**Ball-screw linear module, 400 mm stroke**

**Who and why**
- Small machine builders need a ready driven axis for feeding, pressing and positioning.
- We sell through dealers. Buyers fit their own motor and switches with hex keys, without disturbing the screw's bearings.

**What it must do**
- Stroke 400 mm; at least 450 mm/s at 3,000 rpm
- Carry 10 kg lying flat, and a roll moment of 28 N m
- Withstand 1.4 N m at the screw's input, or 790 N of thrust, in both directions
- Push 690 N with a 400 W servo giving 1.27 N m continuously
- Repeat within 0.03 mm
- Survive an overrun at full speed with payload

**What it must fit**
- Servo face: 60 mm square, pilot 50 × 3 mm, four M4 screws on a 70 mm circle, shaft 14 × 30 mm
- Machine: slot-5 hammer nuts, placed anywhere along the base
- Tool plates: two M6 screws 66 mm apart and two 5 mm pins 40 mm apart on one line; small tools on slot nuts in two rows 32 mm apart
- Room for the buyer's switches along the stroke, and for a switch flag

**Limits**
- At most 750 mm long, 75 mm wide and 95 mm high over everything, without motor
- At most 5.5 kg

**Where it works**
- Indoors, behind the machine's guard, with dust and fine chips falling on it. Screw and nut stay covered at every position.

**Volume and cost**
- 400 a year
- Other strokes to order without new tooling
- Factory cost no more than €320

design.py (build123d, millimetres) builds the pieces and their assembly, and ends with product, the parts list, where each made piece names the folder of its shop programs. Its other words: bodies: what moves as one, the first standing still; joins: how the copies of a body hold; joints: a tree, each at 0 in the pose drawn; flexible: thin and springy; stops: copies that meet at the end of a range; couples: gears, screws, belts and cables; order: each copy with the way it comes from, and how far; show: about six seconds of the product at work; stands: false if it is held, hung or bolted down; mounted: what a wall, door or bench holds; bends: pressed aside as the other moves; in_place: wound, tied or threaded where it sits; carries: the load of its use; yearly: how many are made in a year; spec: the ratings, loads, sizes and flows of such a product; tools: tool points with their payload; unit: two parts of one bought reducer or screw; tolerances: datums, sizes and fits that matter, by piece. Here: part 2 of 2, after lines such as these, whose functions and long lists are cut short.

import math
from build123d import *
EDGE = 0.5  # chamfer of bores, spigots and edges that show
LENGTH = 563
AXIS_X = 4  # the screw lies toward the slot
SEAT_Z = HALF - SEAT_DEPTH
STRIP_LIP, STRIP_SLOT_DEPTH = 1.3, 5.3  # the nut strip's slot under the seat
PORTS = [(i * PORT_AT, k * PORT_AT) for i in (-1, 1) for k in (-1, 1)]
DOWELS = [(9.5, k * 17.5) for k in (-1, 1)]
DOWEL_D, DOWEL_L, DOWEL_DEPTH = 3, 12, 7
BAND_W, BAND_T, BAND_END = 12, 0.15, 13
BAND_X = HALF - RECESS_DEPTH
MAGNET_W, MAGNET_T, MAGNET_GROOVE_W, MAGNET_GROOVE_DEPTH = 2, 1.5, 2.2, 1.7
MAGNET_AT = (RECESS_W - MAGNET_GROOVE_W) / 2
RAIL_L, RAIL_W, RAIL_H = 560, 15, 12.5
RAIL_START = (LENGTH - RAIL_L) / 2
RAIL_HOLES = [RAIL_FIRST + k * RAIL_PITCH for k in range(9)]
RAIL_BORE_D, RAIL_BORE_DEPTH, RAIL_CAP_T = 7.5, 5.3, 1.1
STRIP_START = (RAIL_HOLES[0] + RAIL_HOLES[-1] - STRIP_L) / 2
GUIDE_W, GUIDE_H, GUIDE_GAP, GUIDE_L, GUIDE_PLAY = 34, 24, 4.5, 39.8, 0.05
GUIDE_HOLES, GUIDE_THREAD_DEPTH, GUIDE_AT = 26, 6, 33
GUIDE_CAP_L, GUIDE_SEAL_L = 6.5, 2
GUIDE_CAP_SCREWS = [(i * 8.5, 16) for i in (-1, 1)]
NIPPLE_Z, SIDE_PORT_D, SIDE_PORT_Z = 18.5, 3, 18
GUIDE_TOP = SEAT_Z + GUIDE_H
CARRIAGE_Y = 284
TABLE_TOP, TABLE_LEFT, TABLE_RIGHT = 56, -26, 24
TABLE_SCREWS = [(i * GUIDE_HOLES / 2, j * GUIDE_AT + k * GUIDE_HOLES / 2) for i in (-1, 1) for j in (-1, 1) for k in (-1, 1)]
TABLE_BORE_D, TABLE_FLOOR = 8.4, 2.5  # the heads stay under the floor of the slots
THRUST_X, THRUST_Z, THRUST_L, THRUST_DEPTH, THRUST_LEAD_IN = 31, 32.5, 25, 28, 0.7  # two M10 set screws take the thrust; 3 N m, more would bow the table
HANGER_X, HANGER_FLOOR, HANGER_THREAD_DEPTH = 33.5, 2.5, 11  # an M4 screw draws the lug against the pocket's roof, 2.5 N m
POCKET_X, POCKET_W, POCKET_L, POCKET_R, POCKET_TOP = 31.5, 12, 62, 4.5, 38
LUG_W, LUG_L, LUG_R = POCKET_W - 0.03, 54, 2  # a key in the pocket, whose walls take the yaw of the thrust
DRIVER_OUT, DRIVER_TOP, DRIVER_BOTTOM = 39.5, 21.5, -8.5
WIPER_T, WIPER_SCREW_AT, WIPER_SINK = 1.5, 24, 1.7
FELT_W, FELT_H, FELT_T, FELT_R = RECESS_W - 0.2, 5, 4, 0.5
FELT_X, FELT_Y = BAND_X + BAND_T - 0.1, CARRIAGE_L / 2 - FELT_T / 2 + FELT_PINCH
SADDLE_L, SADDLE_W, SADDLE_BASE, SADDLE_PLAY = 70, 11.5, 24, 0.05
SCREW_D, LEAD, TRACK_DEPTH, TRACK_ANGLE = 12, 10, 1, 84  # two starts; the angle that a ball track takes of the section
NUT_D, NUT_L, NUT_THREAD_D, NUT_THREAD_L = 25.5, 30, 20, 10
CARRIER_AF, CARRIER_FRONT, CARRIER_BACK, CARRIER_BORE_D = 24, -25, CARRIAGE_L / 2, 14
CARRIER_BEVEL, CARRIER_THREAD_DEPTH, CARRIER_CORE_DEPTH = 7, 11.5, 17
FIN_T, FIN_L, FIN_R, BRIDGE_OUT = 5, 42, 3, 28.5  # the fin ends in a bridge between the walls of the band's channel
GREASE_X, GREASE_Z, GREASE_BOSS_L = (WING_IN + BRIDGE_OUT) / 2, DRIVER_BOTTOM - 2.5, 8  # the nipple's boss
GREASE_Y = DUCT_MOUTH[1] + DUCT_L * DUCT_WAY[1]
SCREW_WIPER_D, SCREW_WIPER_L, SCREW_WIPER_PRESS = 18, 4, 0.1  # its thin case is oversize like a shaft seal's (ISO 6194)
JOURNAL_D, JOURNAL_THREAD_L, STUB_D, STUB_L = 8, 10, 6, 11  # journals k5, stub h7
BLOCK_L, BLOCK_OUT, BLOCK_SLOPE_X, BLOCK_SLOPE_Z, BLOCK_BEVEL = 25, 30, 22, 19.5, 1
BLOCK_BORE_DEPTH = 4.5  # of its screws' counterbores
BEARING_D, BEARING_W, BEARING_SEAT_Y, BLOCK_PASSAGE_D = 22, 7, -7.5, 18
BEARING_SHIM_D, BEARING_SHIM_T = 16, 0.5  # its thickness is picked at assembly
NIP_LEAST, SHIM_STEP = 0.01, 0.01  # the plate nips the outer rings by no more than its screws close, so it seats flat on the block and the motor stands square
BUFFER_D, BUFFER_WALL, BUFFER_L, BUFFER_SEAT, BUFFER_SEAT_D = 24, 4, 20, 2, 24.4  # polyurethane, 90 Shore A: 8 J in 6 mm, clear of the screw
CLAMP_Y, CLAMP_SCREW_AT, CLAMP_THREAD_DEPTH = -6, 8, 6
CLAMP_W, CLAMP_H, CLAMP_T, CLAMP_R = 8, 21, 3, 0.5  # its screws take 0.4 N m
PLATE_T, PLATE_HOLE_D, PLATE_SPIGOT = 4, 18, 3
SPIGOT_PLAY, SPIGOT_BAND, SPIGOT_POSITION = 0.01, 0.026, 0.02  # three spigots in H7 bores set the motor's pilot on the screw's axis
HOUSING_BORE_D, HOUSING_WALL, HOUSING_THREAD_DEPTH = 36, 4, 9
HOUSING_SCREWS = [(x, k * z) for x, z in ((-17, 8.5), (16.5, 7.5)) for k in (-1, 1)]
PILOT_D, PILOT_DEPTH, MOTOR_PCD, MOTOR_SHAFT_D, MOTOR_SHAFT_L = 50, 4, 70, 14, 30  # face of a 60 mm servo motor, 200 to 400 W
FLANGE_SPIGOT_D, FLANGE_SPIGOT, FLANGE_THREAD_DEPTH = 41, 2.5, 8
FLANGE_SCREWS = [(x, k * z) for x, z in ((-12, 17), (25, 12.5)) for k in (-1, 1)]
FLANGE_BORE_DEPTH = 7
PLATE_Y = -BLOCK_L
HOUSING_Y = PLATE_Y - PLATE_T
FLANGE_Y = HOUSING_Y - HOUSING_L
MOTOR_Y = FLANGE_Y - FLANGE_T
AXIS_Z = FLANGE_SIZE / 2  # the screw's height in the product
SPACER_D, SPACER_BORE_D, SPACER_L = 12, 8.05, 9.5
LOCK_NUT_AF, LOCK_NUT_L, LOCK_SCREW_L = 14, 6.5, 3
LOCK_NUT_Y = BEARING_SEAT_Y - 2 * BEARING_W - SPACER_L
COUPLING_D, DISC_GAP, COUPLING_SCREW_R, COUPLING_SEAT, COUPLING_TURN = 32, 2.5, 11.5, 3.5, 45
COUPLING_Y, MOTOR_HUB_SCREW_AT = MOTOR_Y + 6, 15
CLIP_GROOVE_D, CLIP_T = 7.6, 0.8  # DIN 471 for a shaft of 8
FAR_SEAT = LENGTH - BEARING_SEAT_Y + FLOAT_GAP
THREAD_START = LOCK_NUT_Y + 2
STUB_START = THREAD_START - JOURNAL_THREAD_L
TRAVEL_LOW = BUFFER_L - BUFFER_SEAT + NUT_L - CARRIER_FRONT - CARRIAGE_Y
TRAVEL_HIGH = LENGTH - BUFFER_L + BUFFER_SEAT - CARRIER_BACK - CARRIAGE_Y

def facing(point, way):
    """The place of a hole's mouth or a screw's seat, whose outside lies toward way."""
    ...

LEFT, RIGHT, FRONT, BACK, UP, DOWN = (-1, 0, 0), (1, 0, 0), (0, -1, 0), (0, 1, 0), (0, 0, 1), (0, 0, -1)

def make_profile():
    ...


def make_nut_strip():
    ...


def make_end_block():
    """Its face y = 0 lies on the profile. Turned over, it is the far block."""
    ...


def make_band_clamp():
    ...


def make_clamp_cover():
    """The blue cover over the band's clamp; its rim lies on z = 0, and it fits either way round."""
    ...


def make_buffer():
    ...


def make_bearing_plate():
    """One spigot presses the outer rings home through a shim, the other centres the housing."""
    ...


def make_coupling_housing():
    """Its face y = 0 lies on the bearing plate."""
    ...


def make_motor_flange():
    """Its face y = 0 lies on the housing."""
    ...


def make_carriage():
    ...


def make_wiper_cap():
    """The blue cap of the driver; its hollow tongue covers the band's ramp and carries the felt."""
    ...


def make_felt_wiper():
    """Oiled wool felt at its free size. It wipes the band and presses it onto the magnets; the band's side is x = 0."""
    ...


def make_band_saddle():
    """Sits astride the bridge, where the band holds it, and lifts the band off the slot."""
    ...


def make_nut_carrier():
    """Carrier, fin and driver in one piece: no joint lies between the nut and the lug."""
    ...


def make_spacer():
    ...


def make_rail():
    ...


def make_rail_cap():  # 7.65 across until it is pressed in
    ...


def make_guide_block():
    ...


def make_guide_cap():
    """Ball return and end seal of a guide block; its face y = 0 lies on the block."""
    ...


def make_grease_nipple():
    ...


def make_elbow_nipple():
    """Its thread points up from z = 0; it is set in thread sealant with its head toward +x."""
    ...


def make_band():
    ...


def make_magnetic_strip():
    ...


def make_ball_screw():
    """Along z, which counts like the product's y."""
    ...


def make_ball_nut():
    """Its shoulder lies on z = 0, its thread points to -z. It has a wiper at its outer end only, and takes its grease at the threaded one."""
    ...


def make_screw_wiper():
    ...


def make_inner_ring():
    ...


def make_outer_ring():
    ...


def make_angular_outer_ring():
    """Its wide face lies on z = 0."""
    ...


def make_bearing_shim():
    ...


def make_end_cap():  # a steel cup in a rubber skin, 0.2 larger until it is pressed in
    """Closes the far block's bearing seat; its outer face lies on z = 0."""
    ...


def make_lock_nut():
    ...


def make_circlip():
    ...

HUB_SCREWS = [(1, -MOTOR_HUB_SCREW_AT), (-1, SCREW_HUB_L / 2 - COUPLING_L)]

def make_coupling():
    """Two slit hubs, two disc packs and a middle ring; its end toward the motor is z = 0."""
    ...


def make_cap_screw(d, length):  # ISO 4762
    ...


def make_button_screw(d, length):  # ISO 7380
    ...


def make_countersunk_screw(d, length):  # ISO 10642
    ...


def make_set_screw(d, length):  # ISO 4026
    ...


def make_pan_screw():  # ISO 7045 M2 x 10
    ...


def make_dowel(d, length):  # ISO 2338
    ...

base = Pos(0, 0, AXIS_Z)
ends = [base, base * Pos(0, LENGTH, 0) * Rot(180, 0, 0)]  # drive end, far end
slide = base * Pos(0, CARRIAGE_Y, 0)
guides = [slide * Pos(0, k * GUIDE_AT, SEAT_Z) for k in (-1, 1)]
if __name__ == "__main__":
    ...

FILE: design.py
    guide_ends = [guide * Rot(0, 0, a) * Pos(0, -GUIDE_L / 2, 0) for guide in guides for a in (0, 180)]
    guide_face = -GUIDE_CAP_L - GUIDE_SEAL_L
    outward = Plane(origin=(0, 0, 0), x_dir=DOWN, z_dir=RIGHT).location

    def on_axis(y):
        """On the screw's axis, with z toward the motor."""
        return base * Pos(AXIS_X, y, 0) * Rot(90, 0, 0)

    coupling_place = on_axis(COUPLING_Y) * Rot(0, 0, -COUPLING_TURN)
    fixed_bearings = [on_axis(BEARING_SEAT_Y - k * BEARING_W) for k in (0, 1)]
    end_block, band_clamp, clamp_cover, buffer = make_end_block(), make_band_clamp(), make_clamp_cover(), make_buffer()
    wiper_cap, guide_block, guide_cap, nipple = make_wiper_cap(), make_guide_block(), make_guide_cap(), make_grease_nipple()
    rail_cap, magnet, felt, inner_ring, angular_ring = make_rail_cap(), make_magnetic_strip(), make_felt_wiper(), make_inner_ring(), make_angular_outer_ring()
    m3x10, m3x12, m3x16, m4x12, m4x30 = (make_cap_screw(*size) for size in ((3, 10), (3, 12), (3, 16), (4, 12), (4, 30)))
    button_m3, button_m4, sunk_m3, pan_m2 = make_button_screw(3, 8), make_button_screw(4, 8), make_countersunk_screw(3, 8), make_pan_screw()
    set_m3, set_m10, dowel = make_set_screw(3, LOCK_SCREW_L), make_set_screw(10, THRUST_L), make_dowel(DOWEL_D, DOWEL_L)
    driver_ends = [slide * Rot(a, 0, 0) for a in (180, 0)]
    felt_place = Pos(FELT_X, FELT_Y + FELT_T / 2, 0) * Rot(90, 0, 0)  # squeezed between the band and the floor of its slot

    assembly = Compound(children=[
        base * make_profile(),  # Profile-1
        *[base * Pos(BAND_X - MAGNET_GROOVE_DEPTH, LENGTH / 2, k * MAGNET_AT) * magnet for k in (-1, 1)],  # Magnetic strip
        base * Pos(0, STRIP_START, SEAT_Z - STRIP_LIP) * make_nut_strip(),  # Nut strip-1
        base * Pos(0, RAIL_START, SEAT_Z) * make_rail(),  # Rail-1
        *[base * Pos(0, y, SEAT_Z + RAIL_H - RAIL_BORE_DEPTH) * m4x12 for y in RAIL_HOLES],  # Rail screw
        *[base * Pos(0, y, SEAT_Z + RAIL_H) * rail_cap for y in RAIL_HOLES],  # Rail cap
        *[end * end_block for end in ends],  # End block
        *[end * facing((x, -DOWEL_L / 2, z), BACK) * dowel for end in ends for x, z in DOWELS],  # Block dowel
        *[end * facing((x, BLOCK_BORE_DEPTH - BLOCK_L, z), FRONT) * m4x30 for end in ends for x, z in PORTS],  # Block screw
        *[end * facing((AXIS_X, -BUFFER_SEAT, 0), BACK) * buffer for end in ends],  # Buffer
        base * make_band(),  # Cover band-1
        *[end * Pos(BAND_X + BAND_T, CLAMP_Y, 0) * outward * band_clamp for end in ends],  # Band clamp
        *[end * facing((BAND_X + BAND_T + CLAMP_T, CLAMP_Y, k * CLAMP_SCREW_AT), RIGHT) * button_m3 for end in ends for k in (-1, 1)],  # Clamp screw
        *[end * Pos(BAND_X, -BLOCK_L / 2, 0) * outward * clamp_cover for end in ends],  # Clamp cover
        ends[1] * facing((AXIS_X, -BLOCK_L, 0), FRONT) * make_end_cap(),  # End cap-1
        *[on_axis(BEARING_SEAT_Y - BEARING_W) * Rot(a, 0, 0) * angular_ring for a in (180, 0)],  # Fixed bearing outer ring
        on_axis(FAR_SEAT + BEARING_W) * make_outer_ring(),  # Floating bearing outer ring-1
        on_axis(BEARING_SEAT_Y - 2 * BEARING_W) * make_bearing_shim(),  # Bearing shim-1
        base * Pos(0, PLATE_Y, 0) * make_bearing_plate(),  # Bearing plate-1
        base * Pos(0, HOUSING_Y, 0) * make_coupling_housing(),  # Coupling housing-1
        *[base * facing((x, HOUSING_Y - HOUSING_WALL, z), FRONT) * m3x16 for x, z in HOUSING_SCREWS],  # Housing screw
        base * Pos(0, FLANGE_Y, 0) * make_motor_flange(),  # Motor flange-1
        *[base * facing((x, MOTOR_Y + FLANGE_BORE_DEPTH, z), FRONT) * m3x12 for x, z in FLANGE_SCREWS],  # Flange screw
        on_axis(0) * Rot(180, 0, 0) * make_ball_screw(),  # Ball screw-1
        *[place * inner_ring for place in fixed_bearings],  # Fixed bearing inner ring
        on_axis(FAR_SEAT + BEARING_W) * inner_ring,  # Floating bearing inner ring-1
        on_axis(FAR_SEAT + BEARING_W + CLIP_T) * make_circlip(),  # Circlip-1
        on_axis(LOCK_NUT_Y + SPACER_L) * make_spacer(),  # Spacer-1
        on_axis(LOCK_NUT_Y) * make_lock_nut(),  # Lock nut-1
        *[on_axis(LOCK_NUT_Y - LOCK_NUT_L / 2) * Rot(0, 0, a) * facing((JOURNAL_D / 2 + LOCK_SCREW_L, 0, 0), RIGHT) * set_m3 for a in (90, 180)],  # Lock screw
        coupling_place * make_coupling(),  # Coupling-1
        *[coupling_place * facing((side * COUPLING_SCREW_R, -COUPLING_SEAT, z), FRONT) * m3x10 for side, z in HUB_SCREWS],  # Coupling screw
        on_axis(CARRIAGE_Y + CARRIER_FRONT) * make_ball_nut(),  # Ball nut-1
        slide * make_nut_carrier(),  # Nut carrier-1
        on_axis(CARRIAGE_Y + CARRIER_FRONT + CARRIER_CORE_DEPTH + SCREW_WIPER_L) * make_screw_wiper(),  # Screw wiper-1
        slide * Pos(GREASE_X, GREASE_Y, GREASE_Z) * make_elbow_nipple(),  # Nut nipple-1
        slide * make_band_saddle(),  # Band saddle-1
        *[end * wiper_cap for end in driver_ends],  # Wiper cap
        *[end * felt_place * felt for end in driver_ends],  # Felt wiper
        *[slide * facing((DRIVER_OUT, k * WIPER_SCREW_AT, 0), RIGHT) * sunk_m3 for k in (-1, 1)],  # Wiper screw
        *[guide * guide_block for guide in guides],  # Guide block
        *[end * guide_cap for end in guide_ends],  # Guide cap
        *[end * facing((x, guide_face + 1.5, z), FRONT) * pan_m2 for end in guide_ends for x, z in GUIDE_CAP_SCREWS],  # Guide cap screw
        *[end * facing((0, guide_face + 1, NIPPLE_Z), FRONT) * nipple for end in guide_ends[::3]],  # Grease nipple
        slide * make_carriage(),  # Carriage-1
        *[slide * Pos(x, y, GUIDE_TOP + TABLE_FLOOR) * button_m4 for x, y in TABLE_SCREWS],  # Table screw
        slide * Pos(HANGER_X, 0, POCKET_TOP + HANGER_FLOOR) * make_button_screw(4, 12),  # Hanger screw-1
        *[slide * facing((THRUST_X, k * (LUG_L / 2 + THRUST_L), THRUST_Z), (0, k, 0)) * set_m10 for k in (-1, 1)],  # Thrust screw
    ])


def copies(name, last, first=1):
    return [f"{name}-{n}" for n in range(first, last + 1)]


def thread(male, d, pitch, start, end):
    return {"male": male, "d": d, "pitch": pitch, "from": list(start), "to": list(end)}


def made(folder, material, finish, **more):
    return {"folder": folder, "material": material, "finish": finish, **more}


def centring(d, y):
    """The tolerances of a spigot for a bore d: never larger than the bore, and true to the piece's other seats."""
    return {"at": [AXIS_X + (d - SPIGOT_PLAY) / 2, y, 0], "size": [SPIGOT_PLAY - SPIGOT_BAND, SPIGOT_PLAY], "position": SPIGOT_POSITION}


MILLED, EXTRUDED, ANODISED, BLUE = "aluminium 6061-T6", "aluminium 6063-T6", "anodised aluminium", "#0a82c0 plastic"
BALL_SCREW = "ball screw 12 x 10, rolled C7, ends machined, with preloaded screw-in nut M20 x 1, open for grease at its threaded end"
GUIDE = "linear guide block EGH15CA"
BEARING_SHIM = f"ground shim ring {BEARING_SHIM_D} x {BEARING_D} x {BEARING_SHIM_T}, in steps of {SHIM_STEP}, picked for a nip of {NIP_LEAST} to {NIP_LEAST + SHIM_STEP}"
FIXED_BEARING = "angular-contact bearing 708A DB, 8 x 22 x 7, sealed, matched back to back with light preload"
TABLE_POINT = [0, CARRIAGE_Y, AXIS_Z + TABLE_TOP]

product = {
    "name": "Ball-screw linear module 45, stroke 400",
    "yearly": 400,
    "pieces": {
        "Profile": made("profile", EXTRUDED, ANODISED),
        "Nut strip": made("nut_strip", "mild steel S235", "blackened steel"),
        "End block": made("end_block", MILLED, ANODISED),
        "Band clamp": made("band_clamp", "stainless steel 304", "stainless steel"),
        "Clamp cover": made("clamp_cover", "acetal (POM)", BLUE),
        "Buffer": made("buffer", "TPU", "black rubber"),
        "Bearing plate": made("bearing_plate", MILLED, ANODISED),
        "Coupling housing": made("coupling_housing", MILLED, ANODISED),
        "Motor flange": made("motor_flange", MILLED, ANODISED),
        "Spacer": made("spacer", "steel C45", "blackened steel"),
        "Nut carrier": made("nut_carrier", EXTRUDED, ANODISED, threads=[thread(False, NUT_THREAD_D, 1, (AXIS_X, CARRIER_FRONT, 0), (AXIS_X, CARRIER_FRONT + CARRIER_THREAD_DEPTH, 0))]),
        "Band saddle": made("band_saddle", "acetal (POM)", "white plastic"),
        "Wiper cap": made("wiper_cap", "acetal (POM)", BLUE),
        "Felt wiper": made("felt_wiper", "felt", "grey felt"),
        "Carriage": made("carriage", EXTRUDED, ANODISED),
        "Rail": {"bought": "linear guide rail EGR15U x 560", "material": "steel", "finish": "steel", "grams": 690},
        "Rail cap": {"bought": "rail hole cap C4", "material": "acetal (POM)", "finish": "black plastic", "grams": 0.07},
        "Guide block": {"bought": GUIDE, "material": "steel", "finish": "steel", "grams": 135, "threads": [
            *(thread(False, 4, 0.7, (i * GUIDE_HOLES / 2, k * GUIDE_HOLES / 2, GUIDE_H), (i * GUIDE_HOLES / 2, k * GUIDE_HOLES / 2, GUIDE_H - GUIDE_THREAD_DEPTH - 1)) for i in (-1, 1) for k in (-1, 1)),
            *(thread(False, 2, 0.4, (x, k * GUIDE_L / 2, z), (x, k * (GUIDE_L / 2 - 4), z)) for x, z in GUIDE_CAP_SCREWS for k in (-1, 1))]},
        "Guide cap": {"bought": GUIDE, "material": "acetal (POM)", "finish": "black plastic", "grams": 6, "threads": [
            thread(False, 4, 0.7, (0, 1 - GUIDE_CAP_L - GUIDE_SEAL_L, NIPPLE_Z), (0, -GUIDE_SEAL_L, NIPPLE_Z))]},
        "Guide cap screw": {"bought": "ISO7045 M2x10", "finish": "blackened steel"},
        "Grease nipple": {"bought": "grease nipple M4", "material": "brass", "finish": "chrome", "grams": 1.3, "threads": [thread(True, 4, 0.7, (0, 0, 0), (0, 0, -4))]},
        "Nut nipple": {"bought": "grease nipple M3, 90 degrees", "material": "brass", "finish": "chrome", "grams": 2, "threads": [thread(True, 3, 0.5, (0, 0, 0), (0, 0, 4))]},
        "Screw wiper": {"bought": "steel-cased felt wiper ring 12 x 18 x 4", "material": "steel", "finish": "steel", "grams": 1.5},
        "Ball screw": {"bought": BALL_SCREW, "material": "steel", "finish": "steel", "grams": 480, "threads": [thread(True, JOURNAL_D, 1, (0, 0, STUB_START), (0, 0, THREAD_START))]},
        "Ball nut": {"bought": BALL_SCREW, "material": "steel", "finish": "steel", "grams": 100, "threads": [thread(True, NUT_THREAD_D, 1, (0, 0, 0), (0, 0, -NUT_THREAD_L))]},
        "Fixed bearing inner ring": {"bought": FIXED_BEARING, "material": "steel", "finish": "steel", "grams": 4},
        "Fixed bearing outer ring": {"bought": FIXED_BEARING, "material": "steel", "finish": "steel", "grams": 8},
        "Floating bearing inner ring": {"bought": "BEARING 608"},
        "Floating bearing outer ring": {"bought": "BEARING 608"},
        "Bearing shim": {"bought": BEARING_SHIM, "material": "steel", "finish": "steel", "grams": 0.7},
        "End cap": {"bought": "bore sealing cap VK 22 x 4", "material": "rubber NBR", "finish": "black rubber", "grams": 3},
        "Lock nut": {"bought": "bearing lock nut RN8, M8 x 1", "material": "steel", "finish": "blackened steel", "grams": 7, "threads": [
            thread(False, JOURNAL_D, 1, (0, 0, 0), (0, 0, LOCK_NUT_L)),
            thread(False, 3, 0.5, (-LOCK_NUT_AF / 2, 0, LOCK_NUT_L / 2), (-JOURNAL_D / 2, 0, LOCK_NUT_L / 2)),
            thread(False, 3, 0.5, (0, LOCK_NUT_AF / 2, LOCK_NUT_L / 2), (0, JOURNAL_D / 2, LOCK_NUT_L / 2))]},
        "Lock screw": {"bought": "ISO4026 M3x3", "finish": "blackened steel"},
        "Circlip": {"bought": "circlip DIN 471, 8 x 0.8", "material": "spring steel", "finish": "blackened steel", "grams": 0.2, "flexible": True},
        "Coupling": {"bought": "double-disc clamp coupling 32 x 44 with one long hub, bores 14 and 6, 2.5 N m", "material": "aluminium", "finish": "aluminium", "grams": 72, "threads": [
            thread(False, 3, 0.5, (side * COUPLING_SCREW_R, 0.4, z), (side * COUPLING_SCREW_R, 9, z)) for side, z in HUB_SCREWS]},
        "Coupling screw": {"bought": "ISO4762 M3x10", "finish": "blackened steel"},
        "Cover band": {"bought": "sealing band 12 x 0.15, magnetic stainless spring strip", "material": "stainless spring steel 301", "finish": "stainless steel", "grams": 8.4, "flexible": True},
        "Magnetic strip": {"bought": "flexible magnetic strip 2 x 1.5", "material": "bonded ferrite", "finish": "black rubber", "grams": 6},
        "Rail screw": {"bought": "ISO4762 M4x12", "finish": "blackened steel"},
        "Block dowel": {"bought": "ISO2338 3x12"},
        "Block screw": {"bought": "ISO4762 M4x30", "finish": "stainless steel"},
        "Clamp screw": {"bought": "ISO7380 M3x8", "finish": "stainless steel"},
        "Housing screw": {"bought": "ISO4762 M3x16", "finish": "stainless steel"},
        "Flange screw": {"bought": "ISO4762 M3x12", "finish": "stainless steel"},
        "Wiper screw": {"bought": "ISO10642 M3x8", "finish": "stainless steel"},
        "Table screw": {"bought": "ISO7380 M4x8", "finish": "stainless steel"},
        "Hanger screw": {"bought": "ISO7380 M4x12", "finish": "blackened steel"},
        "Thrust screw": {"bought": "ISO4026 M10x25", "finish": "blackened steel"},
    },
    "bodies": {
        "frame": ["Profile-1"],
        "carriage": ["Carriage-1", "Nut carrier-1", "Ball nut-1", "Screw wiper-1", "Nut nipple-1", "Band saddle-1", "Hanger screw-1", *copies("Felt wiper", 2),
                     *copies("Wiper cap", 2), *copies("Wiper screw", 2), *copies("Guide block", 2), *copies("Guide cap", 4), *copies("Guide cap screw", 8),
                     *copies("Grease nipple", 2), *copies("Table screw", 8), *copies("Thrust screw", 2)],
        "screw": ["Ball screw-1", *copies("Fixed bearing inner ring", 2), "Floating bearing inner ring-1", "Circlip-1", "Spacer-1", "Lock nut-1",
                  *copies("Lock screw", 2), "Coupling-1", *copies("Coupling screw", 2)],
    },
    "joins": [
        *([strip, "Profile-1", "glue"] for strip in copies("Magnetic strip", 2)),
        *([cap, "Rail-1", "press"] for cap in copies("Rail cap", 9)),
        *([f"Buffer-{n}", f"End block-{n}", "glue"] for n in (1, 2)),
        *([f"Clamp cover-{n}", f"End block-{n}", "snap"] for n in (1, 2)),
        ["End cap-1", "End block-2", "press"],
        *([dowel_copy, "Profile-1", "press"] for dowel_copy in copies("Block dowel", 4)),
        ["Screw wiper-1", "Nut carrier-1", "press"],
        ["Floating bearing inner ring-1", "Ball screw-1", "press"],
        ["Circlip-1", "Ball screw-1", "snap"],
        ["Coupling-1", "Ball screw-1", "clamp"],
        *(["Cover band-1", clamp, "clamp"] for clamp in copies("Band clamp", 2)),
    ],
    "joints": [
        {"name": "travel", "type": "slide", "on": "frame", "moves": "carriage", "at": [0, CARRIAGE_Y, AXIS_Z + SEAT_Z + RAIL_H], "axis": [0, 1, 0], "range": [TRAVEL_LOW, TRAVEL_HIGH]},
        {"name": "screw", "type": "hinge", "on": "frame", "moves": "screw", "at": [AXIS_X, BEARING_SEAT_Y - BEARING_W, AXIS_Z], "axis": [0, 1, 0]},
    ],
    "stops": [
        {"joint": "travel", "at": TRAVEL_LOW, "between": ["Ball nut-1", "Buffer-1"]},
        {"joint": "travel", "at": TRAVEL_HIGH, "between": ["Nut carrier-1", "Buffer-2"]},
    ],
    # Right-hand screw: turned about +y, it draws the nut toward the motor.
    "couples": [{"follows": "screw", "drive": "travel", "ratio": -360 / LEAD, "between": ["Ball screw-1", "Ball nut-1"], "unit": True}],
    "bends": [["Cover band-1", copy] for copy in ("Band saddle-1", *copies("Felt wiper", 2), *copies("Wiper cap", 2), "Nut carrier-1", *copies("Wiper screw", 2))],
    # Sold as a bare axis: motor, brake, encoder, switches and their cables are the buyer's, so it has no drives and no rails of supply.
    "tools": [{"on": "Carriage-1", "at": TABLE_POINT, "payload_kg": 10}],
    "carries": [{"on": ["Carriage-1"], "newtons": 100}],
    "order": [
        {"put": ["Profile-1"]},
        {"put": copies("Magnetic strip", 2), "from": RIGHT, "travel": 10},
        {"put": copies("Block dowel", 2), "from": FRONT, "travel": 15},
        {"put": copies("Block dowel", 4, 3), "from": BACK, "travel": 15},
        {"put": ["Nut strip-1"], "from": BACK, "travel": LENGTH},
        # The rail is held against the left flank of its groove while its screws are tightened from the middle outward, 3 N m.
        {"put": ["Rail-1"], "from": UP, "travel": 20},
        {"put": copies("Rail screw", 9), "from": UP, "travel": 30},
        {"put": copies("Rail cap", 9), "from": UP, "travel": 10},
        {"group": "carrier", "steps": [
            {"put": ["Nut carrier-1"]},
            {"put": ["Screw wiper-1"], "from": FRONT, "travel": 55},
            {"put": ["Nut nipple-1"], "from": DOWN, "travel": 15}]},
        {"group": "screw unit", "steps": [
            {"put": ["Ball screw-1", "Ball nut-1"]},
            {"put": ["@carrier"], "from": BACK, "travel": 360}]},
        {"put": ["@screw unit"], "from": FRONT, "travel": LENGTH + 40},
        # The screws of both end blocks stay loose for now.
        {"group": "drive block", "steps": [{"put": ["End block-1"]}, {"put": ["Buffer-1"], "from": BACK, "travel": 10}]},
        {"put": ["@drive block"], "from": FRONT, "travel": 90},
        {"put": copies("Block screw", 4), "from": FRONT, "travel": 40},
        {"put": ["Fixed bearing inner ring-1", "Fixed bearing outer ring-1"], "from": FRONT, "travel": 60},
        {"put": ["Fixed bearing inner ring-2", "Fixed bearing outer ring-2"], "from": FRONT, "travel": 60},
        {"group": "far block", "steps": [{"put": ["End block-2"]}, {"put": ["Buffer-2"], "from": FRONT, "travel": 10}]},
        {"put": ["@far block"], "from": BACK, "travel": 50},
        {"put": copies("Block screw", 8, 5), "from": BACK, "travel": 40},
        {"put": ["Floating bearing inner ring-1", "Floating bearing outer ring-1"], "from": BACK, "travel": 25},
        {"put": ["Circlip-1"], "from": BACK, "travel": 15},
        {"put": ["End cap-1"], "from": BACK, "travel": 10},
        *(step for n in (1, 2) for step in (
            {"group": f"guide {n}", "steps": [
                {"put": [f"Guide block-{n}"]},
                {"put": [f"Guide cap-{2 * n - 1}"], "from": FRONT, "travel": 10},
                {"put": [f"Guide cap-{2 * n}"], "from": BACK, "travel": 10},
                {"put": copies("Guide cap screw", 4 * n - 2, 4 * n - 3), "from": FRONT, "travel": 15},
                {"put": copies("Guide cap screw", 4 * n, 4 * n - 1), "from": BACK, "travel": 15},
                {"put": [f"Grease nipple-{n}"], "from": (FRONT, BACK)[n - 1], "travel": 10}]},
            {"put": [f"@guide {n}"], "from": BACK, "travel": 380})),
        # The carriage's left wall is held against the blocks while the table's screws are tightened.
        {"put": ["Carriage-1"], "from": UP, "travel": 40},
        {"put": copies("Table screw", 8), "from": UP, "travel": 20},
        {"put": ["Hanger screw-1"], "from": UP, "travel": 30},
        {"put": ["Thrust screw-1"], "from": FRONT, "travel": 30},
        {"put": ["Thrust screw-2"], "from": BACK, "travel": 30},
        # The carriage is pushed to each end in turn; the nut centres that end block, whose screws are then tightened, 2.5 N m.
        # This sets the screw parallel to the rail within 0.03, sideways and in height.
        {"put": ["Bearing shim-1"], "from": FRONT, "travel": 45},  # picked by gauging the depth to the outer rings against the plate's spigot
        {"put": ["Spacer-1"], "from": FRONT, "travel": 45},
        {"put": ["Bearing plate-1"], "from": FRONT, "travel": 45},
        {"put": ["Lock nut-1"], "from": FRONT, "travel": 35},  # 2 N m closes the pair's inner rings, and gives its preload
        {"put": ["Lock screw-1"], "from": UP, "travel": 25},
        {"put": ["Lock screw-2"], "from": LEFT, "travel": 30},
        {"put": ["Coupling housing-1"], "from": FRONT, "travel": 40},
        {"put": copies("Housing screw", 4), "from": FRONT, "travel": 70},  # crosswise, 1.1 N m; no gap may stay between plate and block
        # With the slot side up, the saddle is pushed into the driver's tunnel and drops over the bridge; the band is fed straight through above it.
        {"put": ["Band saddle-1"], "path": [[BRIDGE_OUT - SADDLE_BASE + EDGE, 0, 0], [0, 95, 0]]},
        {"put": ["Cover band-1"], "in_place": "threaded"},
        *(step for n, way in ((1, FRONT), (2, BACK)) for step in (
            {"group": f"wiper {n}", "steps": [{"put": [f"Wiper cap-{n}"]}, {"put": [f"Felt wiper-{n}"], "from": LEFT, "travel": 10}]},
            {"put": [f"@wiper {n}"], "from": way, "travel": 45})),
        {"put": copies("Wiper screw", 2), "from": RIGHT, "travel": 15},
        {"put": copies("Band clamp", 2), "from": RIGHT, "travel": 15},
        {"put": copies("Clamp screw", 4), "from": RIGHT, "travel": 20},
        {"put": copies("Clamp cover", 2), "from": RIGHT, "travel": 20},
        {"group": "coupling", "steps": [
            {"put": ["Coupling-1"]},
            {"put": copies("Coupling screw", 2), "from": [-1, 0, -1], "travel": 25}]},
        {"put": ["@coupling"], "from": FRONT, "travel": 50},
        {"put": ["Motor flange-1"], "from": FRONT, "travel": 20},
        {"put": copies("Flange screw", 4), "from": FRONT, "travel": 25},
    ],
    "show": [
        {"move": {"travel": -200}, "seconds": 1.3},
        {"move": {"travel": 195}, "seconds": 2},
        {"move": {"travel": -100}, "seconds": 1.6},
        {"move": {"travel": 0}, "seconds": 1.1},
    ],
    "tolerances": {
        "Bearing plate": {"features": [centring(BEARING_D, y) for y in (PLATE_SPIGOT / 2, -PLATE_T - PLATE_SPIGOT / 2)]},
        "Motor flange": {"features": [centring(FLANGE_SPIGOT_D, FLANGE_SPIGOT / 2)]},
    },
    # It is bolted to its machine by the slot in its underside; the flange hangs lower than that face.
    "stands": False,
    "mounted": ["Profile-1"],
    "spec": {
        "grams": 4400,
        "size": [None, LENGTH + BLOCK_L - MOTOR_Y, None],
        "mates": [["Motor flange-1", f"PCD {MOTOR_PCD}"]],
        "work": [{"drive": "screw", "by": "motor", "out": "travel", "travel": 400, "newtons": 690, "rated": 1270}],  # with a 400 W servo
        "loads": [
            {"on": "Carriage-1", "newtons": 790, "way": [0, 1, 0], "at": TABLE_POINT},
            {"on": "Carriage-1", "newtons": 280, "way": DOWN, "at": [100, *TABLE_POINT[1:]]},  # a roll moment of 28 N m
        ],
    },
}
